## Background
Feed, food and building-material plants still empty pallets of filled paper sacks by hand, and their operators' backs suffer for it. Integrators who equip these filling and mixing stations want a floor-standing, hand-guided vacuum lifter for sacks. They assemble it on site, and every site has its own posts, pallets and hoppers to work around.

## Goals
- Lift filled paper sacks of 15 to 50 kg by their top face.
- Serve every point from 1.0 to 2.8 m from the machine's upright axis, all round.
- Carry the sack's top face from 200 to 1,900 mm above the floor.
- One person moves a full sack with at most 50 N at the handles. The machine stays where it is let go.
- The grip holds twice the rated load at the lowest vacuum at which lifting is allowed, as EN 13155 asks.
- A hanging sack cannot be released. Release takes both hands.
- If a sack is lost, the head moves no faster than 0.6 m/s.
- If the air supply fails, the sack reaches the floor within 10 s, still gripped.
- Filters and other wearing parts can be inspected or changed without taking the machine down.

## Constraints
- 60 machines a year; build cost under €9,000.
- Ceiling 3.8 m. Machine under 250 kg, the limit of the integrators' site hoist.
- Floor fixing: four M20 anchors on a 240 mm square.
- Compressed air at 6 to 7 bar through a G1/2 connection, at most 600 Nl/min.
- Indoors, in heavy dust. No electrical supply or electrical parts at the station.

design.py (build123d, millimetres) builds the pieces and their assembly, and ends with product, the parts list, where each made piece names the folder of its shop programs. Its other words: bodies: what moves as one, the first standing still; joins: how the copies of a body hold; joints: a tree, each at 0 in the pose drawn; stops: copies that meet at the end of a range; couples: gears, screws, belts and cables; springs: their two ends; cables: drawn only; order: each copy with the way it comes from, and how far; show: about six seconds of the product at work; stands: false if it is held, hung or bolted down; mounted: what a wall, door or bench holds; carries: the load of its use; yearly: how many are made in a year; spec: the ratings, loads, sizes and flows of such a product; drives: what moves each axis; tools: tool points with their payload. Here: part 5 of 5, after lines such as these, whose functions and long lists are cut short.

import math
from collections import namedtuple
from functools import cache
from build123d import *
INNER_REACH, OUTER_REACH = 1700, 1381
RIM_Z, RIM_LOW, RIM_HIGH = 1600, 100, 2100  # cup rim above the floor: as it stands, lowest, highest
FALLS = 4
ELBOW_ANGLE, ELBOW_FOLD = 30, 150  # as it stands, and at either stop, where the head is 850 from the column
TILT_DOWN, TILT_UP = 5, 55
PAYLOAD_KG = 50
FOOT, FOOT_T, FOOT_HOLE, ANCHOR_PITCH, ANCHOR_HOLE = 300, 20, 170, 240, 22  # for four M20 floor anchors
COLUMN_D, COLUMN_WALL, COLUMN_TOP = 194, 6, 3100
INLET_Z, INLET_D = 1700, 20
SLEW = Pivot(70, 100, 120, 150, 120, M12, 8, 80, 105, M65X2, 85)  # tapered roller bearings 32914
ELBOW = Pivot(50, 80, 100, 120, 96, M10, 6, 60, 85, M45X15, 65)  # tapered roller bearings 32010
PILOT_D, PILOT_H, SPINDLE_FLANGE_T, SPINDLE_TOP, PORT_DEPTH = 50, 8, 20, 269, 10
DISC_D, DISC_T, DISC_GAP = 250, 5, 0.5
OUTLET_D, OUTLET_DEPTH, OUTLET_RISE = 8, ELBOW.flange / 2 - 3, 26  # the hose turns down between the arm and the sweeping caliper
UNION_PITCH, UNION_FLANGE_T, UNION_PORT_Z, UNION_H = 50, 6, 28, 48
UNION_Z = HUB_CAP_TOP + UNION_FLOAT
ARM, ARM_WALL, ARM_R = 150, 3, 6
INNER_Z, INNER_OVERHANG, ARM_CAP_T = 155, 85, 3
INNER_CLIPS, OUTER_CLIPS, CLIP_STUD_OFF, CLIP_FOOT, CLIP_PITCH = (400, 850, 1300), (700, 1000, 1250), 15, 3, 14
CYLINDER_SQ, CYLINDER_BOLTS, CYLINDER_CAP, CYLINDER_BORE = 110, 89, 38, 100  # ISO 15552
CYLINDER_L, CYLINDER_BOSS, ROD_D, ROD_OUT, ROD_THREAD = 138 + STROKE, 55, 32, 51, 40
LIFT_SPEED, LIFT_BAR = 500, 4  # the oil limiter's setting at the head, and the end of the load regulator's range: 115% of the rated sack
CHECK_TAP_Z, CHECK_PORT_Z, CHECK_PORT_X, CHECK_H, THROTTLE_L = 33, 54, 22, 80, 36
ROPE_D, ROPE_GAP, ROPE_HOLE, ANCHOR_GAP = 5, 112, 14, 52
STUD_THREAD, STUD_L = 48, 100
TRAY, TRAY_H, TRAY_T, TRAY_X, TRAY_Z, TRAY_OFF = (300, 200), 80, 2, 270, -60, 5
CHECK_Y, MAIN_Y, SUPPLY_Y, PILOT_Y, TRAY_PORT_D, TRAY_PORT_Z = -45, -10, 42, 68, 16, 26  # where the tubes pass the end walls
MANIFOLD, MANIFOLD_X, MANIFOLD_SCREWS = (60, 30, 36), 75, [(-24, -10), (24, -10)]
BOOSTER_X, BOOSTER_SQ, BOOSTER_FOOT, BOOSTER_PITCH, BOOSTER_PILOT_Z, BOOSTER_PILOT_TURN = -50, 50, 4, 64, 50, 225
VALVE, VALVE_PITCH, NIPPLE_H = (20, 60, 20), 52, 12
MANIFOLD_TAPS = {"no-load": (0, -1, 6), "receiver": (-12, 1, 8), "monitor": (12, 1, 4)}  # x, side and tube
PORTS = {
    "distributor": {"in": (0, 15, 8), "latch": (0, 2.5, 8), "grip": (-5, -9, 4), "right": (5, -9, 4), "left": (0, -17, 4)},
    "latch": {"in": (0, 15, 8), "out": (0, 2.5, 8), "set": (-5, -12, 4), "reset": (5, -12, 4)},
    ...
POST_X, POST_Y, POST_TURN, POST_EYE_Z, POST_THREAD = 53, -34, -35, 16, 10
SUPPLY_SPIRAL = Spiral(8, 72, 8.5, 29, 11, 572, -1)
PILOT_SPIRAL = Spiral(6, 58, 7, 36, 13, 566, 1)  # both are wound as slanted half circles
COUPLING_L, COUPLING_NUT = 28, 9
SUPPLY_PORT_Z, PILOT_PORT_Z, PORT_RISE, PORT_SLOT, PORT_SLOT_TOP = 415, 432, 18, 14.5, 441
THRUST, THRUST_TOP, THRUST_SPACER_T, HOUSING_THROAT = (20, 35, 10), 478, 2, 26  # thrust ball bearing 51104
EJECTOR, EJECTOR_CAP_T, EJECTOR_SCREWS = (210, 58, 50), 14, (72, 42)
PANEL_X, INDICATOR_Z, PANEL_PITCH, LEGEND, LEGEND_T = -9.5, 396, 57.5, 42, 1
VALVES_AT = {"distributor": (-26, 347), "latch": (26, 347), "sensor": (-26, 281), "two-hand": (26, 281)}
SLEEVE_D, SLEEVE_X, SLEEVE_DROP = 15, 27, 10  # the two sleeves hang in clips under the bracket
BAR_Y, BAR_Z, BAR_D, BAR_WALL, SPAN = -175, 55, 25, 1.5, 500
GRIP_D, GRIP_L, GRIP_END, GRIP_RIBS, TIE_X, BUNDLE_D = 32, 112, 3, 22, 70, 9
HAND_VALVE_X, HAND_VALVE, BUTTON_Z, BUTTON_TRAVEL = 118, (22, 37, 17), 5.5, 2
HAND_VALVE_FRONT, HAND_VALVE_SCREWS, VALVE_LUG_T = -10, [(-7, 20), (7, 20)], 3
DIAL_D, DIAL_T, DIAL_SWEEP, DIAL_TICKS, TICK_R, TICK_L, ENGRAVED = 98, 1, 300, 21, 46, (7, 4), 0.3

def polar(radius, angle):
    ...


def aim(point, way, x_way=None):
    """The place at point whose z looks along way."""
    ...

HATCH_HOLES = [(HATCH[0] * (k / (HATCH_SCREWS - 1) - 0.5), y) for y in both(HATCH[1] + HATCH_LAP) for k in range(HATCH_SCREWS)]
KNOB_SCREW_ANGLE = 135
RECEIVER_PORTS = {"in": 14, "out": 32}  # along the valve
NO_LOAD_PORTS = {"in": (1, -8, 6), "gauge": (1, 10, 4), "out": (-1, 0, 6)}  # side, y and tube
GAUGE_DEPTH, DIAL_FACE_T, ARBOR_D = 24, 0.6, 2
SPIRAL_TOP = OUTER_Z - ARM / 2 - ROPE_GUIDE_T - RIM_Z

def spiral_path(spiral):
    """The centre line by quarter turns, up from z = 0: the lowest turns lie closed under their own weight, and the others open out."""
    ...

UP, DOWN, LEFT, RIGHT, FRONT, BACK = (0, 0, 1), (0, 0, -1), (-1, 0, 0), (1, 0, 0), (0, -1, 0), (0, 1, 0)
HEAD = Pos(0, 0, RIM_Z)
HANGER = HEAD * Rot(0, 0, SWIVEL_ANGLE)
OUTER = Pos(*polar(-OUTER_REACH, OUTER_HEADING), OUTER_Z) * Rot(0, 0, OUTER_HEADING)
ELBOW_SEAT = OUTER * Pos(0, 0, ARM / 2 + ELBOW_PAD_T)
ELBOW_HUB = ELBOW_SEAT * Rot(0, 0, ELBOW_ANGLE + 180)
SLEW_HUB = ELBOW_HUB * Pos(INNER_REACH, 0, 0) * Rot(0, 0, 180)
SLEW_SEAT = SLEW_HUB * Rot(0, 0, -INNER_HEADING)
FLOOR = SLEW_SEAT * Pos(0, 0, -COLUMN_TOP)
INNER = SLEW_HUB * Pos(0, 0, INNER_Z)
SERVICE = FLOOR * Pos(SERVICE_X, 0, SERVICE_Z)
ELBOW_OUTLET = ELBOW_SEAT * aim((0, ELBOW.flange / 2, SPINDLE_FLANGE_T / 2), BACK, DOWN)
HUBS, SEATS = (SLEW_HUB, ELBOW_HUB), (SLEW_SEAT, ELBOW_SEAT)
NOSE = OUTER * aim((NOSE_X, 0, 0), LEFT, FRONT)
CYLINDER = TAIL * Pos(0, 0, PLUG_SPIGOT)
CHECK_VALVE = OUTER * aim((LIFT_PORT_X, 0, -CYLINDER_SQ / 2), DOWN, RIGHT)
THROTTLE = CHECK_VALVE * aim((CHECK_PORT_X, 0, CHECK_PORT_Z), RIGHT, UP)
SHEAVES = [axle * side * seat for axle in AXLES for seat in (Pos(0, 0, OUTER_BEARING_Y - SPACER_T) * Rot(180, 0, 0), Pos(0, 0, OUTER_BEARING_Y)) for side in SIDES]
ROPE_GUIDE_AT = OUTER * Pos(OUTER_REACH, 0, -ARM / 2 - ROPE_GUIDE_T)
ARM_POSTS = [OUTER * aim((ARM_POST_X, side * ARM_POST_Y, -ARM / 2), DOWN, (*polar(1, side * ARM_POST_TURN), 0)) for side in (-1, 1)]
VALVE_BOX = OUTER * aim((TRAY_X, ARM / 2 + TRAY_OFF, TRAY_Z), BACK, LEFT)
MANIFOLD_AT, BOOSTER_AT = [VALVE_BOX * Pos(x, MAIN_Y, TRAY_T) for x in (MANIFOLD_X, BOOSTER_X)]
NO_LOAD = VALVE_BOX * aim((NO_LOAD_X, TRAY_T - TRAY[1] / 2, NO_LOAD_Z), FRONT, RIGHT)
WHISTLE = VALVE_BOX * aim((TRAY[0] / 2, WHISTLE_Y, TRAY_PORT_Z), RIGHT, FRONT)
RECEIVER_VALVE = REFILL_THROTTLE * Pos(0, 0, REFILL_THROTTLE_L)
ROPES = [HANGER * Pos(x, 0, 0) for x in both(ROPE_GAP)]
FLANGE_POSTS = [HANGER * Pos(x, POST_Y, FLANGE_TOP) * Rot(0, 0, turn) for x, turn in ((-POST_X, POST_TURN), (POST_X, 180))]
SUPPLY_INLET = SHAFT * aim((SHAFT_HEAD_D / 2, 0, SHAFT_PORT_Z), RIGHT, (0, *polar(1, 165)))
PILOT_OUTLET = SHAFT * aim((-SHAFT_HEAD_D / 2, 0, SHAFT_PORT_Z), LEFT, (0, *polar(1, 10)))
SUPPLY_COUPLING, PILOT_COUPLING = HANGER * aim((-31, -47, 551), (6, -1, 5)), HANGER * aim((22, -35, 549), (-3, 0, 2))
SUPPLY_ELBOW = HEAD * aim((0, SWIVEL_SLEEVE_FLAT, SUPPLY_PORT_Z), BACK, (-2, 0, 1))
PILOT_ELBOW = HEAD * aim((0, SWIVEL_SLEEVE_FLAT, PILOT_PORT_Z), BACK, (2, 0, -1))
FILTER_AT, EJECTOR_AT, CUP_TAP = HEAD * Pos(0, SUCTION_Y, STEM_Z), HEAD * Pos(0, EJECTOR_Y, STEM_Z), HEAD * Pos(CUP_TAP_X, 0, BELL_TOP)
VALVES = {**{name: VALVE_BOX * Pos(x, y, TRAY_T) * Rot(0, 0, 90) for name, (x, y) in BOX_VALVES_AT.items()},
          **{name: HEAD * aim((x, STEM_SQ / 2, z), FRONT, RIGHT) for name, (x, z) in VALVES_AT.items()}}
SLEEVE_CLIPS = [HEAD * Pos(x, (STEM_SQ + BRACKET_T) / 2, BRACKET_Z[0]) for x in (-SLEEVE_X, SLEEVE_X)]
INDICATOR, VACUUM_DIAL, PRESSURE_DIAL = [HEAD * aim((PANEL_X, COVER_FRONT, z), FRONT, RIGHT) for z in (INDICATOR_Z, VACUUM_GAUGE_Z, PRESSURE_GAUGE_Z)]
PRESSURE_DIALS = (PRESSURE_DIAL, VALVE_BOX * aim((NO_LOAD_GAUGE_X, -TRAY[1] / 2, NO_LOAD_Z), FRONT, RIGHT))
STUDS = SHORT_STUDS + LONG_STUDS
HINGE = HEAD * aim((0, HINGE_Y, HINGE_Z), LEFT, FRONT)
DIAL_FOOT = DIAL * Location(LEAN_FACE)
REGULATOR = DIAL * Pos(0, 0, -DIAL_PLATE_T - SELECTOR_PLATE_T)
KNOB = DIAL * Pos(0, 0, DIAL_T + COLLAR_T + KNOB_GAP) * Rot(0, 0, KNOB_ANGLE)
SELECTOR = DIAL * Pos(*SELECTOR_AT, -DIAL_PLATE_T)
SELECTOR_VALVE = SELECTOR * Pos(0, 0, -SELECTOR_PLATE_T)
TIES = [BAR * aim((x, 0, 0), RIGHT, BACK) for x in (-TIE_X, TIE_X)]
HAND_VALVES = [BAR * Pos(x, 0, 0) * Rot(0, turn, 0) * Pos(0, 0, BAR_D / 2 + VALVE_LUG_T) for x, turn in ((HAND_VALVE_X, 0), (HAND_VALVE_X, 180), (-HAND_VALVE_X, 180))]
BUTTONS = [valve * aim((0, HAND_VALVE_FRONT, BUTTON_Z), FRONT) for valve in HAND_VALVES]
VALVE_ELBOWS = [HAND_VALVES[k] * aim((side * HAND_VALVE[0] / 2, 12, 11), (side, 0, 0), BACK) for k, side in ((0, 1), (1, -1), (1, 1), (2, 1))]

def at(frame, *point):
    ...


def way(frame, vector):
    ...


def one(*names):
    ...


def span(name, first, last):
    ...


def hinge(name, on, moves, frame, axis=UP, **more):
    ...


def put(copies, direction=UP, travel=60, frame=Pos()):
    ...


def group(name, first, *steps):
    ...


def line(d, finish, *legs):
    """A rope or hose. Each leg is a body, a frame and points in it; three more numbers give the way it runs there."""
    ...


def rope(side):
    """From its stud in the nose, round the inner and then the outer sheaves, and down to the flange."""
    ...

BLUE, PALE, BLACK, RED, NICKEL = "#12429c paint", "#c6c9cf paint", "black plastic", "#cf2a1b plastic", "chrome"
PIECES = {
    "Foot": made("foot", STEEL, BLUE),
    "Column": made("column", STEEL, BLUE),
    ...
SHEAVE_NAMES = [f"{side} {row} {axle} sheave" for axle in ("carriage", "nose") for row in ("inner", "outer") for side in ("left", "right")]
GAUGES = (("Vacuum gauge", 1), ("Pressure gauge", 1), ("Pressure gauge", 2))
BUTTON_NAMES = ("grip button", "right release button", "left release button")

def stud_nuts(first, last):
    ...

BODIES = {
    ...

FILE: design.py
    "outer arm": [*one("Outer arm", "Elbow pad", "Stop post", "Elbow buffer", "Elbow spindle", "Elbow locknut", "Spindle plug", "Elbow outlet", "Elbow disc",
                       "Tail plate", "Nose plate", "Hatch cover", "Lift cylinder", "Speed limiter", "Cylinder steady", "Check valve", "Lowering throttle",
                       "Nose axle", "Middle spacer", "End spacer", "Wall sleeve", "Rope guide", "Air receiver", "Refill throttle", "Receiver valve", "Valve box", "Valve box lid",
                       "Manifold", "Booster", "Shuttle valve", "Load guard", "Supply monitor", "Whistle", "Whistle nut", "No-load regulator", "Regulator nut"),
                  "Union rotor-2", "Axle washer-2", "Axle screw-2", "Pressure gauge-2", "Pressure gauge face-2", "Pressure gauge needle-2", "Pressure gauge nut-2",
                  *span("Elbow cone", 1, 2), *span("Elbow screw", 1, ELBOW.screws), *span("End plate screw", 1, 8), *span("Cylinder screw", 1, 4),
                  *span("Steady washer", 1, 4), *span("Steady screw", 1, 4), *span("Short spacer", 5, 6), *span("Sheave bearing inner", 5, 8),
                  *span("Keeper bolt", 1, 3), *span("Keeper nut", 1, 3), *span("Hatch screw", 1, len(HATCH_HOLES)),
                  *span("Hatch lock washer", 1, len(HATCH_HOLES)), *span("End plate lock washer", 1, 8), *span("Lid lock washer", 1, 4),
                  *span("Rope stud", 1, 2), *span("Rope nut", 1, 4), *span("Hose post", 3, 4), *span("Post nut", 1, 2), *span("Hose clip", 4, 6),
                  *span("Weld stud", 4, 6), *span("Weld stud", 9, 12), *span("Long weld stud", 1, 6), *stud_nuts(4, 6), *stud_nuts(9, 18), *span("Box spacer", 1, 4),
                  *span("Clinch nut", 1, 14), *span("Box grommet", 1, 5), *span("Manifold screw", 1, 2), *span("Booster screw", 1, 2), *span("Valve screw", 1, 6), *span("Lid screw", 1, 4)],
    "carriage": [*one("Carriage block", "Piston rod", "Rod nut", "Carriage shoe", "Rope keeper", "Carriage axle", "Axle washer", "Axle screw"),
                 *span("Shoe washer", 1, 4), *span("Shoe screw", 1, 4), *span("Keeper lock washer", 1, 2), *span("Keeper screw", 1, 2),
                 *span("Short spacer", 1, 4), *span("Sheave bearing inner", 1, 4)],
    **{name: [f"Sheave-{k + 1}", f"Sheave bearing outer-{k + 1}"] for k, name in enumerate(SHEAVE_NAMES)},
    "hanger": [*one("Top flange", "Swivel shaft", "Core tube", "Passage plug", "Supply inlet", "Pilot outlet", "Supply coupling", "Pilot coupling", "Top bearing inner",
                    "Thrust bearing lower", "Thrust spacer", "Low bearing inner", "Swivel locknut", "Supply spiral", "Pilot spiral"),
               *span("Rope stud", 3, 4), *span("Rope nut", 5, 8), *span("Coil guide", 1, 2), *span("Hose post", 1, 2), *span("Shaft screw", 1, 2)],
    "head": [*one("Stem", "Swivel housing", "Swivel cap", "Top bearing outer", "Thrust bearing upper", "Low bearing outer", "Swivel sleeve", "Swivel O-ring", "Core O-ring",
                  "Supply elbow", "Pilot elbow", "Stem head", "Stem foot", "Cup gasket", "Bell", "Seal ring", "Cup seal", "Backing plate", "Cup tap", "Cup tap nut", "Grid",
                  "Filter O-ring", "Vacuum filter", "Filter bowl", "Ejector O-ring", "Ejector", "Ejector silencer",
                  "Valve bracket", "Distributor", "Latching valve", "Sensing valve", "Two-hand valve", "Control cover", "Legend plate", "Indicator", "Indicator lens",
                  "Indicator nut", "Vacuum gauge", "Vacuum gauge face", "Vacuum gauge needle", "Vacuum gauge nut", "Pressure gauge", "Pressure gauge face",
                  "Pressure gauge needle", "Pressure gauge nut", "Hinge block", "Stop pin", "Sack"),
             *span("Swivel bolt", 1, 4), *span("Swivel nut", 1, 4), *span("Stem screw", 1, 4), *span("Gasket stop", 1, 4), *span("Bonded seal", 1, 4), *span("Cup screw", 1, 4),
             *span("Grid spacer", 1, 3), *span("Grid screw", 1, 3), *span("Filter screw", 1, 4), *span("Ejector cap", 1, 2), *span("Ejector screw", 1, 4),
             *span("Weld stud", 7, 8), *stud_nuts(7, 8), *span("Clinch nut", 15, 22), *span("Valve screw", 7, 14), *span("Sleeve clip", 1, 2),
             *span("Cover nut", 1, 4), *span("Cover screw", 1, 4), *span("Hinge bush", 1, 2), *span("Friction washer", 1, 2)],
    "handlebar": [*one("Handlebar", "Hinge pin", "Disc spring", "Hinge washer", "Hinge nut", "Dial lug", "Dial plate", "Dial", "Dial screw", "Selector plate",
                       "Load regulator", "Collar", "Selector", "Selector valve"),
                  *span("Cheek", 1, 2), *span("Grip", 1, 2), *span("Cable tie", 1, 2), *span("Valve lug", 1, 3), *span("Hand valve", 1, 3),
                  *span("Valve silencer", 1, 4), *span("Valve elbow", 1, 4), *span("Hand valve screw", 1, 6), *span("Dial plate lock washer", 1, 2), *span("Dial plate screw", 1, 2)],
    "knob": one("Knob", "Regulator spindle", "Knob screw"),
    "selector": one("Selector lever"),
    **{name: [f"Button-{k + 1}"] for k, name in enumerate(BUTTON_NAMES)},
}

WELDS = {  # MIG fillet welds, TIG on the head, and stud welds
    "Foot-1": ["Column-1", *span("Gusset", 1, 4)],
    "Column-1": [*one("Column cap", "Service bracket"), *span("Gusset", 1, 4)],
    "Inner arm-1": [*one("Slew hub", "Elbow hub"), *span("Arm cap", 1, 2), *span("Caliper pad", 1, 2), *span("Drag lug", 1, 2), *span("Weld stud", 1, 3)],
    "Outer arm-1": ["Elbow pad-1", *span("Weld stud", 4, 6), *span("Weld stud", 9, 12), *span("Long weld stud", 1, 6)],
    "Elbow pad-1": one("Stop post"),
    "Bell-1": one("Seal ring"),
    "Stem-1": [*one("Stem head", "Stem foot", "Hinge block"), *span("Weld stud", 7, 8)],
    "Handlebar-1": [*one("Dial lug"), *span("Cheek", 1, 2), *span("Valve lug", 1, 3)],
}
PRESSED = {
    "Slew hub-1": ["Slew seal-1", *span("Slew cup", 1, 2)],
    "Elbow hub-1": ["Elbow seal-1", *span("Elbow cup", 1, 2)],
    "Stop post-1": one("Elbow buffer"),
    **{f"Sheave-{k}": [f"Sheave bearing outer-{k}"] for k in range(1, 9)},
    "Valve box-1": span("Clinch nut", 1, 14),
    "Valve bracket-1": [*span("Clinch nut", 15, 22), *span("Cover nut", 1, 4)],
    "Swivel shaft-1": one("Top bearing inner"),
    "Swivel housing-1": one("Low bearing outer"),
    "Hinge block-1": ["Stop pin-1", *span("Hinge bush", 1, 2)],
    "Handlebar-1": span("Grip", 1, 2),
}


def fill_hub(name):
    """On the bench: each cup is pressed in bare, and the seal shuts the lower cone in."""
    return [put(f"{name} cup-1", DOWN), put(f"{name} cone-1", DOWN), put(f"{name} seal-1", DOWN), put(f"{name} cup-2")]


def close_pivot(name, k, hub):
    """Upper cone, locknut, cap, union, drag pad and parking brake of the slew (k = 1) or the elbow (k = 2)."""
    return [put(f"{name} cone-2"), put(f"{name} locknut-1"), put(f"{name} cap-1"), put(span("Hub cap screw", 4 * k - 3, 4 * k)),
            put(span("Union screw", 2 * k - 1, 2 * k)), put(f"Union gasket-{k}"), put([f"Union body-{k}", f"Union rotor-{k}"]),
            *[put(f"Drag {part}-{k}", UP, 100) for part in ("pad", "spring", "screw")], put(f"Caliper-{k}", RIGHT, 90, hub),
            {"put": span("Caliper screw", 2 * k - 1, 2 * k), "path": [[0, 0, -30], [120 * v for v in way(hub, RIGHT)]]}]

def on_carriage(k, direction):
    """Spacers and sheaves on one side of the carriage, in the order in which they are slid on."""
    return [put(copy, direction, 50, OUTER) for copy in (f"Short spacer-{k}", f"@sheave {k}", f"Short spacer-{k + 2}", f"@sheave {k + 2}")]


def on_studs(first, last, travel=20):
    """Washers and nuts on weld studs that stand side by side."""
    return [put(span(name, first, last), UP, travel, STUDS[first - 1][0]) for name in ("Stud washer", "Stud nut")]


def locked(name, numbers, *coming):
    """Lock washers, and then the screws that go through them."""
    return [put([f"{name} {part}-{k}" for k in numbers], *coming) for part in ("lock washer", "screw")]


def rope_end(k, frame, *copies):
    """What is run up a swaged stud from its tip, before the stud goes into its plate."""
    return group(f"rope end {k}", f"Rope stud-{k}", *[put(copy, DOWN, STUD_L + 10, frame) for copy in copies])


# The ropes are screwed into the flange with their other ends free. These ends are then led up through the spirals, reeved through the open
# hatch and nose, and held by nuts in the nose plate. Ropes and tubes have no steps
ORDER = [
    group("column", "Foot-1", put("Column-1"), put(span("Gusset", 1, 4), UP, COLUMN_TOP), put("Column cap-1"), put("Service bracket-1", RIGHT)),
    {"put": ["@column"]},
    put(one("Column grommet", "Hand hole plug"), RIGHT, 30), put("Service unit-1", RIGHT), put("Service nut-1", DOWN), put("Service nut-2"), put(span("Service screw", 1, 2), RIGHT, 90),
    group("slew spindle", "Slew spindle-1", put("Slew inlet-1", DOWN, 20)),
    put("@slew spindle"), put("Slew disc-1", UP, 260), put(span("Slew screw", 1, SLEW.screws)),
    group("inner arm", "Inner arm-1", put(one("Slew hub", "Elbow hub"), UP, 200), put("Arm cap-1", LEFT, 20, INNER), put("Arm cap-2", RIGHT, 20, INNER),
          put(span("Caliper pad", 1, 2), DOWN), *[put(f"Drag lug-{k + 1}", BACK, 20, hub) for k, hub in enumerate(HUBS)], put(span("Weld stud", 1, 3)),
          *fill_hub("Slew"), *fill_hub("Elbow")),
    put("@inner arm", UP, 240), *close_pivot("Slew", 1, SLEW_HUB), put(span("Hose clip", 1, 3)), *on_studs(1, 3),

    *[group(f"sheave {k + 1}", f"Sheave-{k + 1}", put([f"Sheave bearing outer-{k + 1}", f"Sheave bearing inner-{k + 1}"], DOWN, 20, place)) for k, place in enumerate(SHEAVES)],
    group("carriage", "Carriage block-1", *on_carriage(2, BACK), put("Carriage axle-1", BACK, 140, OUTER), *on_carriage(1, FRONT),
          put("Axle washer-1", FRONT, 20, OUTER), put("Axle screw-1", FRONT, 30, OUTER)),
    group("lift", one("Lift cylinder", "Piston rod", "Speed limiter"), put("Tail plate-1", LEFT, 90, OUTER), put(span("Cylinder screw", 1, 4), LEFT, 50, OUTER),
          put("Cylinder steady-1", RIGHT, 240, OUTER), put(span("Steady washer", 1, 4), RIGHT, 20, OUTER), put(span("Steady screw", 1, 4), RIGHT, 40, OUTER),
          put("Rod nut-1", RIGHT, 50, OUTER), put("Carriage shoe-1", RIGHT, 60, OUTER), put("@carriage", RIGHT, 60, OUTER),
          put(span("Shoe washer", 1, 4), LEFT, 20, OUTER), put(span("Shoe screw", 1, 4), LEFT, 40, OUTER)),
    group("nose sheaves", "Middle spacer-1", *[put(copy, direction, 30, OUTER) for k, direction in ((5, FRONT), (6, BACK))
                                               for copy in (f"@sheave {k}", f"Short spacer-{k}", f"@sheave {k + 2}")], put("End spacer-1", BACK, 30, OUTER)),
    *[rope_end(k, NOSE, f"Rope nut-{k}") for k in (1, 2)],
    group("nose", "Nose plate-1", *[put(f"@rope end {k}", LEFT, 60, OUTER) for k in (1, 2)], put(span("Rope nut", 3, 4), RIGHT, 30, OUTER)),
    group("elbow spindle", "Elbow spindle-1", put("Spindle plug-1", DOWN, 20), put("Elbow outlet-1", BACK, 20, OUTER)),
    group("valve box", "Valve box-1", put(span("Clinch nut", 1, 10), DOWN, 10, VALVE_BOX), put(span("Clinch nut", 11, 14)[::2], UP, 10), put(span("Clinch nut", 11, 14)[1::2], DOWN, 10),
          put("Box grommet-1", LEFT, 20, OUTER), put(span("Box grommet", 2, 5), RIGHT, 20, OUTER), put("Whistle-1", LEFT, 30, OUTER), put("Whistle nut-1", RIGHT, 30, OUTER),
          put("No-load regulator-1", UP, 50), put("Regulator nut-1", DOWN, 50),
          put(["Pressure gauge-2", "Pressure gauge face-2", "Pressure gauge needle-2"], DOWN, 50), put("Pressure gauge nut-2", UP, 50),
          put(one("Manifold", "Booster", "Shuttle valve", "Load guard", "Supply monitor"), UP, 90, VALVE_BOX),
          put([*span("Manifold screw", 1, 2), *span("Booster screw", 1, 2), *span("Valve screw", 1, 6)], UP, 90, VALVE_BOX)),
    group("outer tube", "Outer arm-1", put("Elbow pad-1"), put("Stop post-1"), put([*span("Weld stud", 4, 6), *span("Long weld stud", 1, 4)], BACK, 30, OUTER),
          put(span("Weld stud", 9, 12), FRONT, 20, OUTER), put(span("Long weld stud", 5, 6), DOWN)),
    group("outer arm", "@outer tube", put("Elbow buffer-1"), {"put": span("Post nut", 1, 2), "path": [[0, 0, 20], [120 * v for v in way(OUTER, RIGHT)]]},
          put(span("Hose post", 3, 4), DOWN), put("@lift", LEFT, 980, OUTER),
          *locked("End plate", (1, 2), BACK, 30, OUTER), *locked("End plate", (3, 4), DOWN, 30), put("Check valve-1", DOWN), put("Lowering throttle-1", RIGHT, 20, OUTER),
          put("Rope guide-1", DOWN), *on_studs(17, 18), put(span("Box spacer", 1, 4), BACK, 30, OUTER), put("@valve box", BACK, 30, OUTER), *on_studs(13, 16, 100),
          put("Valve box lid-1", BACK, 30, OUTER),
          *locked("Lid", (1, 3), DOWN, 20), *locked("Lid", (2, 4), UP, 20), put(span("Hose clip", 4, 6), BACK, 20, OUTER), *on_studs(4, 6),
          put("Air receiver-1", FRONT, 30, OUTER), *on_studs(9, 12), put("Refill throttle-1", RIGHT, 20, OUTER), put("Receiver valve-1", RIGHT, 20, OUTER),
          put("@elbow spindle"), put("Elbow disc-1", UP, 260), put(span("Elbow screw", 1, ELBOW.screws))),
    put("@outer arm", DOWN, 260), *close_pivot("Elbow", 2, ELBOW_HUB),

    *[rope_end(k, HANGER, f"Coil guide-{k - 2}", f"Rope nut-{k + 4}", f"Rope nut-{k + 2}") for k in (3, 4)],
    group("sleeve", "Swivel sleeve-1", put("Core O-ring-1", UP, 30), put("Swivel O-ring-1", UP, 15), put(one("Supply elbow", "Pilot elbow"), BACK, 20)),
    # On the bench: the housing stands on its plate under the press, and the lower bearing shuts the thrust bearing in.
    group("housing", "Swivel housing-1", put(one("Thrust bearing lower", "Thrust bearing upper"), DOWN, 80), put("Thrust spacer-1", DOWN, 80),
          put(one("Low bearing inner", "Low bearing outer"), DOWN, 80)),
    group("swivel", "Top flange-1", put("Swivel shaft-1", UP, 100), put(span("Shaft screw", 1, 2)), put("Core tube-1", UP, 130), put("Passage plug-1"),
          put("Supply inlet-1", UP, 20, SUPPLY_INLET), put("Pilot outlet-1", UP, 20, PILOT_OUTLET), put(span("Hose post", 1, 2)),
          put("Swivel cap-1", DOWN, 100), put(one("Top bearing inner", "Top bearing outer"), DOWN, 100),
          put("@housing", DOWN, 100), put(span("Swivel nut", 1, 2), LEFT, 70), put(span("Swivel nut", 3, 4), RIGHT, 70), put(span("Swivel bolt", 1, 4), DOWN, 110),
          put("Swivel locknut-1", DOWN), put("@sleeve", DOWN), put("@rope end 3"), put("@rope end 4")),
    group("stem", "Stem foot-1", put("Stem-1"), put("Stem head-1"), put("Hinge block-1", FRONT), put(span("Weld stud", 7, 8), BACK, 20)),
    group("valve bracket", "Valve bracket-1", put(span("Clinch nut", 15, 22), BACK, 10), put(span("Cover nut", 1, 4), RIGHT, 10), put(span("Sleeve clip", 1, 2), DOWN, 20)),
    group("handlebar", "Handlebar-1", put("Cheek-1", LEFT, 230), put("Cheek-2", RIGHT, 230), put("Dial lug-1", UP, 30, DIAL_FOOT), put("Valve lug-1"), put(span("Valve lug", 2, 3), DOWN),
          put("Grip-1", LEFT, 120), put("Grip-2", RIGHT, 120),
          put([*one("Hand valve", "Button", "Valve elbow"), *span("Valve silencer", 1, 2)]), put(span("Hand valve screw", 1, 2)),
          put(["Hand valve-2", "Button-2", "Valve silencer-3", *span("Valve elbow", 2, 3)], DOWN), put(["Hand valve-3", "Button-3", "Valve silencer-4", "Valve elbow-4"], DOWN),
          put(span("Hand valve screw", 3, 6), DOWN), {"put": span("Cable tie", 1, 2), "in_place": "tied"}),
    group("dial", "Dial plate-1", put("Selector plate-1", BACK), put("Dial-1", FRONT), put("Dial screw-1", FRONT), put(one("Load regulator", "Regulator spindle"), BACK),
          put("Collar-1", FRONT), put("Knob-1", FRONT), put("Knob screw-1", (*polar(1, KNOB_SCREW_ANGLE), 0), 50, KNOB),
          put(one("Selector", "Selector lever"), FRONT), put("Selector valve-1", BACK)),
    group("cover", "Control cover-1", put("Legend plate-1", FRONT), put(one("Indicator", "Indicator lens"), FRONT),
          put(one("Vacuum gauge", "Vacuum gauge face", "Vacuum gauge needle"), FRONT), put(one("Pressure gauge", "Pressure gauge face", "Pressure gauge needle"), FRONT),
          put(one("Indicator nut", "Vacuum gauge nut", "Pressure gauge nut"), BACK, 100)),
    group("bell", "Bell-1", put("Seal ring-1", DOWN), put("Cup tap-1"), put("Cup tap nut-1", DOWN)),
    group("ejector", [*one("Ejector", "Ejector silencer"), *span("Ejector cap", 1, 2)], put("Ejector O-ring-1", FRONT, 20)),
    group("head", "@stem", put("Hinge bush-1", LEFT), put("Hinge bush-2", RIGHT), put("@swivel"),
          *[{"put": span("Stem screw", k, k + 1), "path": [[0, 0, -30], [side * 80, 0, 0]]} for k, side in ((1, -1), (3, 1))],
          put("Cup gasket-1", DOWN), put(span("Gasket stop", 1, 4), DOWN), put("@bell", DOWN), put("Backing plate-1", DOWN),
          put(span("Bonded seal", 1, 4), UP, 10), put(span("Cup screw", 1, 4), UP, 30),
          put(span("Grid spacer", 1, 3), DOWN), put("Grid-1", DOWN), put(span("Grid screw", 1, 3), DOWN), put("Cup seal-1", DOWN),
          put("Filter O-ring-1"), put(one("Vacuum filter", "Filter bowl")),
          *[{"put": span("Filter screw", k, k + 1), "path": [[0, 0, 20], [side * 100, 0, 0]]} for k, side in ((1, -1), (3, 1))],
          put("@ejector", BACK, 30), put(span("Ejector screw", 1, 4)),
          put("@valve bracket", BACK, 120), *on_studs(7, 8),
          put(one("Distributor", "Latching valve", "Sensing valve", "Two-hand valve"), FRONT, 90), put(span("Valve screw", 7, 14), FRONT, 90),
          put("@cover", FRONT, 120), put(span("Cover screw", 1, 4), LEFT, 20),
          put("Friction washer-1", LEFT, 30), put("Friction washer-2", RIGHT, 30), put("@handlebar", FRONT, 120), put("Hinge pin-1", RIGHT, 100), put("Stop pin-1", RIGHT, 80),
          put("Disc spring-1", LEFT, 30), put("Hinge washer-1", LEFT, 30), put("Hinge nut-1", LEFT, 30),
          put("@dial", FRONT, 90), *locked("Dial plate", (1, 2), UP, 20, DIAL_FOOT)),
    put(one("Supply spiral", "Pilot spiral"), DOWN, 40), put("@head", DOWN, 120), put(one("Supply coupling", "Pilot coupling"), FRONT, 40),
    put("Rope keeper-1", RIGHT, 730, OUTER), *locked("Keeper", (1, 2), RIGHT, 30, OUTER),
    put("@nose sheaves", RIGHT, 150, OUTER), put("Nose axle-1", BACK, 160, OUTER), *[put(copy, FRONT, 30, OUTER) for copy in ("Wall sleeve-1", "Axle washer-2", "Axle screw-2")],
    put(span("Keeper bolt", 1, 3), BACK, 180, OUTER), put(span("Keeper nut", 1, 3), FRONT, 30, OUTER),
    put("@nose", RIGHT, 90, OUTER), *locked("End plate", (5, 6), BACK, 30, OUTER), *locked("End plate", (7, 8)),
    put("Hatch cover-1"), *locked("Hatch", range(1, len(HATCH_HOLES) + 1)), put("Sack-1", DOWN),
]

UNION_PORT = UNION_Z + UNION_PORT_Z
CLIP_HOSE = ARM / 2 + 9.5
THROUGH_EYE = [(x, 0, POST_EYE_Z, *RIGHT) for x in (-3, 3)]
TUBE, SIGNAL, SLEEVE = "#2a6fc9 plastic", "#5fb0d8 plastic", "black rubber"


def in_box(*points):
    return "outer arm", VALVE_BOX, *points


def on_arm(*points):
    return "outer arm", OUTER, *points


def on_flange(*points):
    return "hanger", HANGER, *points


def on_head(*points):
    return "head", HEAD, *points


def on_bar(*points):
    return "handlebar", HEAD, *points


def port(valve, name, outward=1):
    """The leg of a tube that leaves a valve's port, or (outward = -1) goes into it."""
    return "head" if valve in VALVES_AT else "outer arm", VALVES[valve], (*PORTS[valve][name][:2], VALVE[2] + NIPPLE_H, 0, 0, outward)


def tap(name):
    x, side, _ = MANIFOLD_TAPS[name]
    return "outer arm", MANIFOLD_AT, (x, side * (MANIFOLD[1] / 2 + NIPPLE_H), TRAY_PORT_Z - TRAY_T, 0, side, 0)


def no_load(name, outward=1):
    side, y, _ = NO_LOAD_PORTS[name]
    return "outer arm", NO_LOAD, (side * (21 + NIPPLE_H), y, -36, side * outward, 0, 0)


def receiver(name, outward=1):
    return "outer arm", RECEIVER_VALVE, (12 + NIPPLE_H, 0, RECEIVER_PORTS[name], outward, 0, 0)


def coupled(frame):
    """A tube runs through its coupling."""
    return "hanger", frame, (0, 0, 0, *UP), (0, 0, COUPLING_L, *UP)


def main_line(*xs):
    return in_box(*[(x, MAIN_Y, TRAY_PORT_Z, *LEFT) for x in xs])


def out_of_box(y):
    return in_box(*[(x - TRAY[0] / 2, y, TRAY_PORT_Z, *LEFT) for x in (10, -10)])


def into_gauge(body, frame):
    return body, frame, (0, 0, -GAUGE_DEPTH - 10, *UP)


def into_ejector(x):
    return "head", EJECTOR_AT, (x, EJECTOR[1] / 2 + NIPPLE_H, EJECTOR[2] / 2, *FRONT)


def into_hand_valve(k):
    return "handlebar", HAND_VALVES[k], (0, HAND_VALVE_FRONT + HAND_VALVE[1] + 8, HAND_VALVE[2] / 2, *FRONT)


def into_elbow(k):
    return "handlebar", VALVE_ELBOWS[k], (NIPPLE_H, 0, 6, *LEFT)


def under_tie(side, k, heading):
    """Tube k of the three that fit under a cable tie, running toward +x or (heading = -1) toward -x."""
    return "handlebar", TIES[side] * Pos((BAR_D + BUNDLE_D) / 2, 0, 0), (*polar(BUNDLE_D / 2 - 2, 120 * k), 0, 0, 0, heading)


def sleeved(sleeve, k=0, count=1):
    """The legs of tube k of those that share a sleeve."""
    return [(body, aim(place, direction, Vector(direction).cross(Vector(UP))), (*polar(3.2 * (count > 1), 360 * k / count), 0, *UP)) for body, place, direction in sleeve["through"]]


def spiral_end(spiral, frame, top):
    """Where a tail meets the spiral: it runs into the upper end and out of the lower."""
    return frame * Pos(0, 0, spiral.bottom), (*spiral_path(spiral)[-1 if top else 0], 0, -spiral.hand, 0)


SUPPLY_COIL, PILOT_COIL = ROPES[0] * Rot(0, 0, 150), ROPES[1] * Rot(0, 0, 30)

THROUGH_CLIP = [(0, y, -SLEEVE_DROP, *BACK) for y in (-20, 0)]
RIGHT_HAND_SLEEVE = line(SLEEVE_D, SLEEVE, ("head", SLEEVE_CLIPS[0], *THROUGH_CLIP), on_head((-50, 70, 216), (-94, 65, 179), (-109, -8, 153)),
                         on_bar((-100, -85, 148), (-70, -122, 156), (-31, -132, 160, *RIGHT)))
LEFT_HAND_SLEEVE = line(SLEEVE_D, SLEEVE, ("head", SLEEVE_CLIPS[1], *THROUGH_CLIP), on_head((-2, 73, 214), (-52, 73, 185), (-85, 8, 158), (-90, -59, 132)),
                        on_bar((-84, -108, 112, 0.1, -1, -0.3)))
GRIP_GUARD = line(9, SLEEVE, on_bar((42, -131, 130, 1, 0.3, -0.2), (127, -74, 117), (151, -96, 102), (137, -138, 84, -0.1, -1, -0.2)))
RELEASE_GUARD = line(9, SLEEVE, on_bar((-88, -146, 43, -1, 0.9, -0.9), (-102, -131, 29), (-118, -120, 18, -1, 0.4, -0.45)))

# No electricity is used. Air rails:
#   reserve, 6 bar: manifold - non-return valve - receiver - large spiral - swivel - distributor; it runs the ejector for 11 s after the supply has failed, and refills through a one-way throttle
#   brakes, 6 bar: one branch from each union releases that joint's caliper, so that shutting off the air parks the jib
#   lift, 0.8 bar empty, 3.6 with the rated sack, 4 at most: manifold - booster - lowering throttle - check valve - rod side of the cylinder
#     whatever vents the lift, the throttle lets a sack down at 0.4 m/s; whatever frees the head, the cylinder's oil limiter holds it to 0.5 m/s
#   supply failure: under 4.5 bar the monitor shuts the check valve, whose bleed sets a sack down within 8 s, and turns the load pilot to the whistle
#   lift pilot: the higher of the no-load regulator and the small spiral, through the shuttle valve, to the booster
#   load pilot: load regulator - selector - two-hand valve - sensing valve - swivel - small spiral - load guard; it lights the indicator, and vents when the vacuum is lost, though only down to what the guard feeds in while a sack still hangs
#   grip: the upper button sets the latching valve, which feeds the ejector
#   release: both lower buttons make the two-hand valve ease off the load pilot. While the cylinder still bears the sack (over 1.3 bar) the load guard
#     feeds that line from the cylinder and keeps it above 0.2 bar; only below that does the valve reset the latch and blow off.
#     It reads the line on the guard's side of the sensing valve, so that the guard reaches it with that valve on or off
#   vacuum, -35 kPa or deeper, which holds twice the rated sack: ejector - filter - cup; the sensing valve and the gauge have their own tap in the cup
CABLES = [
    rope(1), rope(-1),
    line(12, TUBE, ("column", SERVICE, (36, 83, 0, *BACK), (37, 148, 68), (74, 88, 167)), ("column", FLOOR, (COLUMN_D / 2 + 30, 0, INLET_Z, *LEFT), (COLUMN_D / 2 - 25, 0, INLET_Z, *LEFT),
         (0, 0, INLET_Z + 80, *UP), (0, 0, COLUMN_TOP - PILOT_H - 19, *UP))),
    line(10, TUBE, ("inner arm", SLEW_HUB, (35, 0, UNION_PORT, *RIGHT), (80, 0, UNION_PORT, *RIGHT)), ("inner arm", INNER, (260, 0, CLIP_HOSE, *RIGHT),
         *[(x, 0, CLIP_HOSE, *RIGHT) for x in INNER_CLIPS], (INNER_REACH - 260, 0, CLIP_HOSE, *RIGHT)), ("inner arm", ELBOW_HUB, (80, 0, UNION_PORT, *LEFT), (35, 0, UNION_PORT, *LEFT))),
    *[line(6, TUBE, ("inner arm", hub, (*polar(31, -45), UNION_PORT, 1, -1, 0), (70, -66, UNION_PORT - 12), (105, -82, 230, *DOWN), (DISC_D / 2 - 2, -82, 90, *DOWN),
                     (DISC_D / 2 - 2, -39, 50, *BACK))) for hub in HUBS],

    line(10, TUBE, ("outer arm", ELBOW_OUTLET, (20, 0, OUTLET_RISE, *RIGHT)), on_arm((20, 96, -40)), main_line(TRAY[0] / 2 + 10, MANIFOLD_X + MANIFOLD[0] / 2 + NIPPLE_H)),
    line(10, TUBE, main_line(MANIFOLD_X - MANIFOLD[0] / 2 - NIPPLE_H, BOOSTER_X + BOOSTER_SQ / 2 + NIPPLE_H)),
    line(10, TUBE, main_line(BOOSTER_X - BOOSTER_SQ / 2 - NIPPLE_H), out_of_box(MAIN_Y), on_arm((520, 98, -80), (575, 50, -102)), ("outer arm", THROTTLE, (0, 0, THROTTLE_L + NIPPLE_H, *DOWN))),
    line(4, SIGNAL, tap("monitor"), in_box((84, 40, 44), (60, 66, 60)), port("monitor", "supply", -1)),
    line(4, SIGNAL, port("monitor", "check valve"), in_box((16, 61, 67), (-57, 21, 70), (-108, -30, 39)), out_of_box(CHECK_Y - 2.5), on_arm((461, 87, -133), (462, 25, -170)),
         ("outer arm", CHECK_VALVE, (0, 0, CHECK_H + NIPPLE_H, *DOWN))),
    line(4, SIGNAL, port("guard", "cylinder"), in_box((-69, 57, 61), (-104, 12, 52), (-119, -27, 35)), out_of_box(CHECK_Y + 2.5), on_arm((457, 77, -96)),
         ("outer arm", CHECK_VALVE, (0, -15 - NIPPLE_H, CHECK_TAP_Z, *BACK))),
    line(4, SIGNAL, port("guard", "alarm"), in_box((-10, 77, 60)), port("monitor", "alarm", -1)),
    line(4, SIGNAL, port("monitor", "whistle"), in_box((75, 74, 50), (105, 58, 32)), ("outer arm", WHISTLE, (0, 0, -20, *UP))),
    line(6, SIGNAL, tap("no-load"), in_box((66, -56, 26)), no_load("in", -1)),
    line(4, SIGNAL, no_load("gauge"), in_box((72, -49, 44), (88, -48, 40)), into_gauge("outer arm", PRESSURE_DIALS[1])),
    line(6, SIGNAL, no_load("out"), in_box((-47, -63, 48), (-71, -74, 50)), port("shuttle", "no-load", -1)),
    line(6, SIGNAL, port("shuttle", "out"), in_box((-93, -62, 54)), ("outer arm", BOOSTER_AT, (*polar(BOOSTER_SQ / 2 + NIPPLE_H, BOOSTER_PILOT_TURN), BOOSTER_PILOT_Z, 1, 1, 0))),
    line(6, SIGNAL, port("guard", "out"), in_box((-78, 58, 70), (-98, 0, 66), (-108, -56, 62)), port("shuttle", "load", -1)),
    line(8, TUBE, tap("receiver"), in_box((38, 47, 24), (-50, 49, 23)), out_of_box(SUPPLY_Y), on_arm((557, 103, -33), (609, 56, -97), (603, -120, -113)), receiver("in", -1)),
    line(8, RED, receiver("out"), on_arm((630, -130, -113), (630, 22, -112), (627, 98, -49)),
         on_arm(*[(x, CLIP_HOSE, 0, *RIGHT) for x in OUTER_CLIPS], (1303, 89, -35), (1288, 56, -109), (1276, -14, -101)),
         ("outer arm", ARM_POSTS[0], *THROUGH_EYE), ("outer arm", *spiral_end(SUPPLY_SPIRAL, SUPPLY_COIL, True))),
    line(6, RED, port("guard", "in"), in_box((-93, 71, 53), (-136, 66, 27)), out_of_box(PILOT_Y), on_arm((605, 86, -10)),
         on_arm(*[(x, CLIP_HOSE, -CLIP_PITCH, *RIGHT) for x in OUTER_CLIPS], (1293, 86, -31), (1242, 94, -110), (1259, 46, -112)),
         ("outer arm", ARM_POSTS[1], *THROUGH_EYE), ("outer arm", *spiral_end(PILOT_SPIRAL, PILOT_COIL, True))),
    line(8, RED, ("hanger", *spiral_end(SUPPLY_SPIRAL, SUPPLY_COIL, False)), on_flange((-89, -4, 566), (-82, -14, 551)), ("hanger", FLANGE_POSTS[0], (0, 0, POST_EYE_Z, *RIGHT)),
         coupled(SUPPLY_COUPLING), on_flange((18, -34, 581), (21, 12, 577), (16, 43, 557)), ("hanger", SUPPLY_INLET, (18, 0, 12, *LEFT))),
    line(6, RED, ("hanger", *spiral_end(PILOT_SPIRAL, PILOT_COIL, False)), on_flange((84, -21, 553)), ("hanger", FLANGE_POSTS[1], *THROUGH_EYE), coupled(PILOT_COUPLING)),
    line(4, SIGNAL, ("hanger", PILOT_COUPLING, (0, 0, COUPLING_L, *UP)), on_flange((-20, -27, 564), (-27, -31, 545), (-14, -46, 537)), ("hanger", PILOT_OUTLET, (18, 0, 12, *LEFT))),

    line(8, TUBE, ("head", SUPPLY_ELBOW, (18, 0, PORT_RISE, *RIGHT)), on_head((-34, 26, 435), (-35, -11, 437), (-30, -56, 408), (-28, -55, 380)),
         port("distributor", "in", -1)),
    line(8, TUBE, port("distributor", "latch"), on_head((-18, -37, 350), (0, -45, 355), (18, -37, 360)), port("latch", "in", -1)),
    line(8, TUBE, port("latch", "out"), on_head((15, -60, 327), (34, -56, 259), (39, -22, 227), (34, 21, 212), (9, 109, 186), (-51, 233, 138)), into_ejector(-70)),
    line(4, SIGNAL, port("sensor", "vacuum"), on_head((-34, -35, 250), (-36, -16, 224), (-38, 18, 206), (-52, 24, 151)), ("head", CUP_TAP, (0, 0, 19, *DOWN))),
    # The three tubes to the cover's instruments hang in loops, long enough to plug them with the cover held 120 away.
    line(4, SIGNAL, port("sensor", "vacuum gauge"), on_head((-11, -34, 307), (10, -31, 348), (18, -24, 385), (-2, -20, 390), (-13, -21, 355)), into_gauge("head", VACUUM_DIAL)),
    line(4, SIGNAL, port("sensor", "pressure gauge"), on_head((-19, -38, 296), (-17, -44, 320), (-15, -51, 368), (19, -57, 369), (27, -38, 322), (3, -24, 290)), into_gauge("head", PRESSURE_DIAL)),
    line(4, SIGNAL, port("sensor", "indicator"), on_head((-32, -41, 305), (-33, -60, 344), (-14, -67, 369), (18, -57, 379), (21, -34, 383), (3, -25, 390)), ("head", INDICATOR, (0, 0, LEGEND_T - 36, *UP))),
    line(4, SIGNAL, port("sensor", "out"), on_head((-27, -39, 290), (-7, -46, 309), (23, -40, 332), (38, -37, 376), (37, 0, 394), (36, 32, 410)), ("head", PILOT_ELBOW, (18, 0, PORT_RISE, *LEFT))),
    line(4, SIGNAL, port("two-hand", "load out"), on_head((0, -39, 267)), port("sensor", "in", -1)),
    line(4, SIGNAL, port("sensor", "guard"), on_head((0, -36, 255)), port("two-hand", "guard", -1)),
    line(4, SIGNAL, port("two-hand", "reset"), on_head((35, -38, 314)), port("latch", "reset", -1)),
    line(4, SIGNAL, port("two-hand", "blow-off"), on_head((36, -37, 263), (40, -26, 239), (40, 13, 224), (25, 110, 186), (-32, 216, 135)), into_ejector(-50)),

    # On the handlebar, tubes and guards arch over the cheeks, 5 or more clear of their cut edges.
    RIGHT_HAND_SLEEVE, LEFT_HAND_SLEEVE, GRIP_GUARD, RELEASE_GUARD,
    line(4, SIGNAL, port("distributor", "grip"), on_head((-38, -47, 319), (-30, -61, 251)), *sleeved(RIGHT_HAND_SLEEVE, 0, 4), on_bar((47, -138, 132), (108, -116, 101)), into_hand_valve(0)),
    line(4, SIGNAL, port("latch", "set"), on_head((0, -41, 293), (-4, -33, 231)), *sleeved(RIGHT_HAND_SLEEVE, 1, 4), on_bar((5, -131, 149)), *sleeved(GRIP_GUARD), into_elbow(0)),
    line(4, SIGNAL, port("distributor", "right"), on_head((-22, -41, 320), (-25, -39, 254)), *sleeved(RIGHT_HAND_SLEEVE, 2, 4), on_bar((43, -142, 143), (45, -146, 102)),
         under_tie(1, 0, 1), on_bar((105, -116, 65), (119, -114, 43)), into_hand_valve(1)),
    line(4, SIGNAL, port("two-hand", "right"), on_head((12, -41, 268), (-4, -46, 251)), *sleeved(RIGHT_HAND_SLEEVE, 3, 4), on_bar((44, -152, 134), (47, -156, 79)),
         under_tie(1, 1, 1), on_bar((102, -136, 61), (127, -124, 43)), into_elbow(1)),
    line(4, SIGNAL, ("handlebar", REGULATOR, (10, 0, -68, *DOWN)), on_bar((16, -121, 136), (40, -117, 143), (63, -114, 121), (46, -149, 67)),  # fed through the right release valve's inlet
         under_tie(1, 2, 1), on_bar((81, -155, 53), (99, -114, 60), (110, -114, 36)), into_elbow(2)),
    line(4, SIGNAL, ("handlebar", REGULATOR, (-10, 0, -68, *DOWN)), on_bar((-18, -120, 136), (-38, -120, 143), (-67, -137, 125)), ("handlebar", SELECTOR_VALVE, (0, 8, -46, *UP))),
    line(4, SIGNAL, port("two-hand", "load in"), on_head((31, -40, 259), (31, -36, 236)), *sleeved(LEFT_HAND_SLEEVE, 0, 3), ("handlebar", SELECTOR_VALVE, (0, -8, -46, *UP))),
    line(4, SIGNAL, port("distributor", "left"), on_head((-8, -42, 305), (16, -44, 261), (21, -29, 239)), *sleeved(LEFT_HAND_SLEEVE, 1, 3), on_bar((-52, -137, 86), (-51, -153, 74)),
         under_tie(0, 0, -1), on_bar((-105, -135, 62), (-115, -125, 46)), into_hand_valve(2)),
    line(4, SIGNAL, port("two-hand", "left"), on_head((25, -41, 252)), *sleeved(LEFT_HAND_SLEEVE, 2, 3), on_bar((-67, -131, 96), (-46, -144, 64)),
         under_tie(0, 2, -1), *sleeved(RELEASE_GUARD), on_bar((-129, -120, 16), (-138, -128, 20)), into_elbow(3)),
]

LIFT_RANGE = [RIM_Z - RIM_HIGH, RIM_Z - RIM_LOW]
ELBOW_RANGE = [ELBOW_ANGLE - ELBOW_FOLD, ELBOW_ANGLE + ELBOW_FOLD]
LIFT_FORCE = round(LIFT_BAR / 10 * math.pi / 4 * (CYLINDER_BORE ** 2 - ROD_D ** 2))  # newtons on the rod side

product = {
    "name": "Pneumatic twin-rope sack manipulator with vacuum head",
    "yearly": 60,
    "pieces": PIECES,
    "bodies": BODIES,
    "joins": [
        *[[b, a, "weld"] for a, others in WELDS.items() for b in others],
        *[[a, b, "press"] for a, others in PRESSED.items() for b in others],
        *[[f"{gauge} {part}-{k}", f"{gauge}-{k}", join] for gauge, k in GAUGES for part, join in (("face", "glue"), ("needle", "press"))],
        *[[f"Sheave-{k}", f"Sheave bearing outer-{k}", "snap"] for k in range(1, 9)],
        *[[tie, "Handlebar-1", "tie"] for tie in span("Cable tie", 1, 2)],
        *[[clip, "Valve bracket-1", "clamp"] for clip in span("Sleeve clip", 1, 2)],
        ["Cup seal-1", "Seal ring-1", "glue"],
        ["Union gasket-1", "Slew cap-1", "glue"], ["Union gasket-2", "Elbow cap-1", "glue"],
        ["Core tube-1", "Swivel shaft-1", "glue"],
    ],
    "joints": [
        hinge("slew", "column", "inner arm", SLEW_SEAT * Pos(0, 0, INNER_Z), holds_by=["Drag pad-1", "Slew disc-1"]),
        hinge("elbow", "inner arm", "outer arm", ELBOW_SEAT * Pos(0, 0, INNER_Z), range=ELBOW_RANGE, holds_by=["Drag pad-2", "Elbow disc-1"]),
        {"name": "piston", "type": "slide", "on": "outer arm", "moves": "carriage", "at": at(CYLINDER, 0, 0, CYLINDER_L), "axis": way(OUTER, RIGHT),
         "range": [end / FALLS for end in LIFT_RANGE]},
        {"name": "lift", "type": "cord", "on": "outer arm", "moves": "hanger", "at": at(ROPE_GUIDE_AT, 0, ROPE_GAP / 2, 0), "axis": DOWN, "range": LIFT_RANGE},
        hinge("swivel", "hanger", "head", HEAD * Pos(0, 0, THRUST_TOP)),
        hinge("tilt", "head", "handlebar", HINGE, range=[-TILT_DOWN, TILT_UP], holds_by=one("Friction washer", "Cheek")),
        *[hinge(name, ("carriage", "outer arm")[k // 4], name, SHEAVES[k]) for k, name in enumerate(SHEAVE_NAMES)],
        hinge("load setting", "handlebar", "knob", KNOB, range=[45 - DIAL_SWEEP, 45], holds_by=one("Load regulator", "Regulator spindle")),
        hinge("selector", "handlebar", "selector", SELECTOR, range=[-90, 0], holds_by=one("Selector", "Selector lever")),
        *[{"name": name, "type": "slide", "on": "handlebar", "moves": name, "at": at(place, 0, 0, 0), "axis": BACK, "range": [0, BUTTON_TRAVEL]}
          for name, place in zip(BUTTON_NAMES, BUTTONS)],
    ],
    "stops": [
        *[{"joint": "elbow", "at": end, "between": one("Elbow buffer", "Inner arm")} for end in ELBOW_RANGE],
        *[{"joint": "tilt", "at": end, "between": one("Cheek", "Stop pin")} for end in (-TILT_DOWN, TILT_UP)],
        *[{"joint": "piston", "at": end / FALLS, "between": one("Piston rod", "Lift cylinder")} for end in LIFT_RANGE],
    ],
    "couples": [{"follows": "lift", "drive": "piston", "ratio": FALLS, "cable": True}],
    # Slew, elbow and swivel are moved by hand. The lift has no brake: without air it sinks slowly, as a porous sack cannot be held for long
    "drives": [{"joint": "piston", "by": one("Lift cylinder", "Piston rod"), "rated": LIFT_FORCE, "peak": LIFT_FORCE, "speed": LIFT_SPEED / FALLS, "brake": False}],
    "tools": [{"on": "Cup seal-1", "at": at(HEAD, 0, 0, 0), "payload_kg": PAYLOAD_KG}],
    "springs": [{"copy": name, "from": ["hanger", at(rope_at, 0, 0, spiral.bottom)], "to": ["outer arm", at(rope_at, 0, 0, SPIRAL_TOP)]}
                for name, rope_at, spiral in zip(one("Supply spiral", "Pilot spiral"), ROPES, (SUPPLY_SPIRAL, PILOT_SPIRAL))],
    "cables": CABLES,
    "order": ORDER,
    "show": [
        {"move": {"slew": -30, "elbow": 45, "piston": 60, "swivel": 90, "tilt": 15}, "seconds": 1.8},
        {"move": {"piston": 280, "tilt": 50}, "seconds": 1.6},
        {"move": {"right release button": BUTTON_TRAVEL, "left release button": BUTTON_TRAVEL, "selector": -90}, "seconds": 0.4},
        {"move": {"right release button": 0, "left release button": 0, "grip button": BUTTON_TRAVEL, "load setting": -90, "selector": 0}, "seconds": 0.4},
        {"move": {"grip button": 0, "piston": 90, "tilt": 20}, "seconds": 1.4},
        {"move": {"slew": 0, "elbow": 0, "piston": 0, "swivel": 0, "tilt": 0, "load setting": 0}, "seconds": 1.8},
    ],
    "carries": [{"on": one("Bell"), "newtons": round(PAYLOAD_KG * 9.81)}],
    "stands": False,
    "mounted": one("Foot"),
    "spec": {
        "grams": 200000,
        "work": [{"drive": "piston", "by": "fluid", "out": "lift", "travel": RIM_HIGH - RIM_LOW, "newtons": round(PAYLOAD_KG * 9.81), "rated": LIFT_FORCE}],
        "loads": [{"in": "Swivel sleeve-1", "bar": 7}],
        "mates": [["Foot-1", f"holes {ANCHOR_PITCH}"], ["Service unit-1", "G1/2"]],
        "flows": [{"of": "air", "bar": 6, "in": at(SUPPLY_INLET, 0, 0, -10), "out": at(SUPPLY_ELBOW, 0, 0, -10), "bore": 4},
                  {"of": "air", "bar": LIFT_BAR, "in": at(PILOT_ELBOW, 0, 0, -10), "out": at(PILOT_OUTLET, 0, 0, -10), "bore": 2}],
    },
}
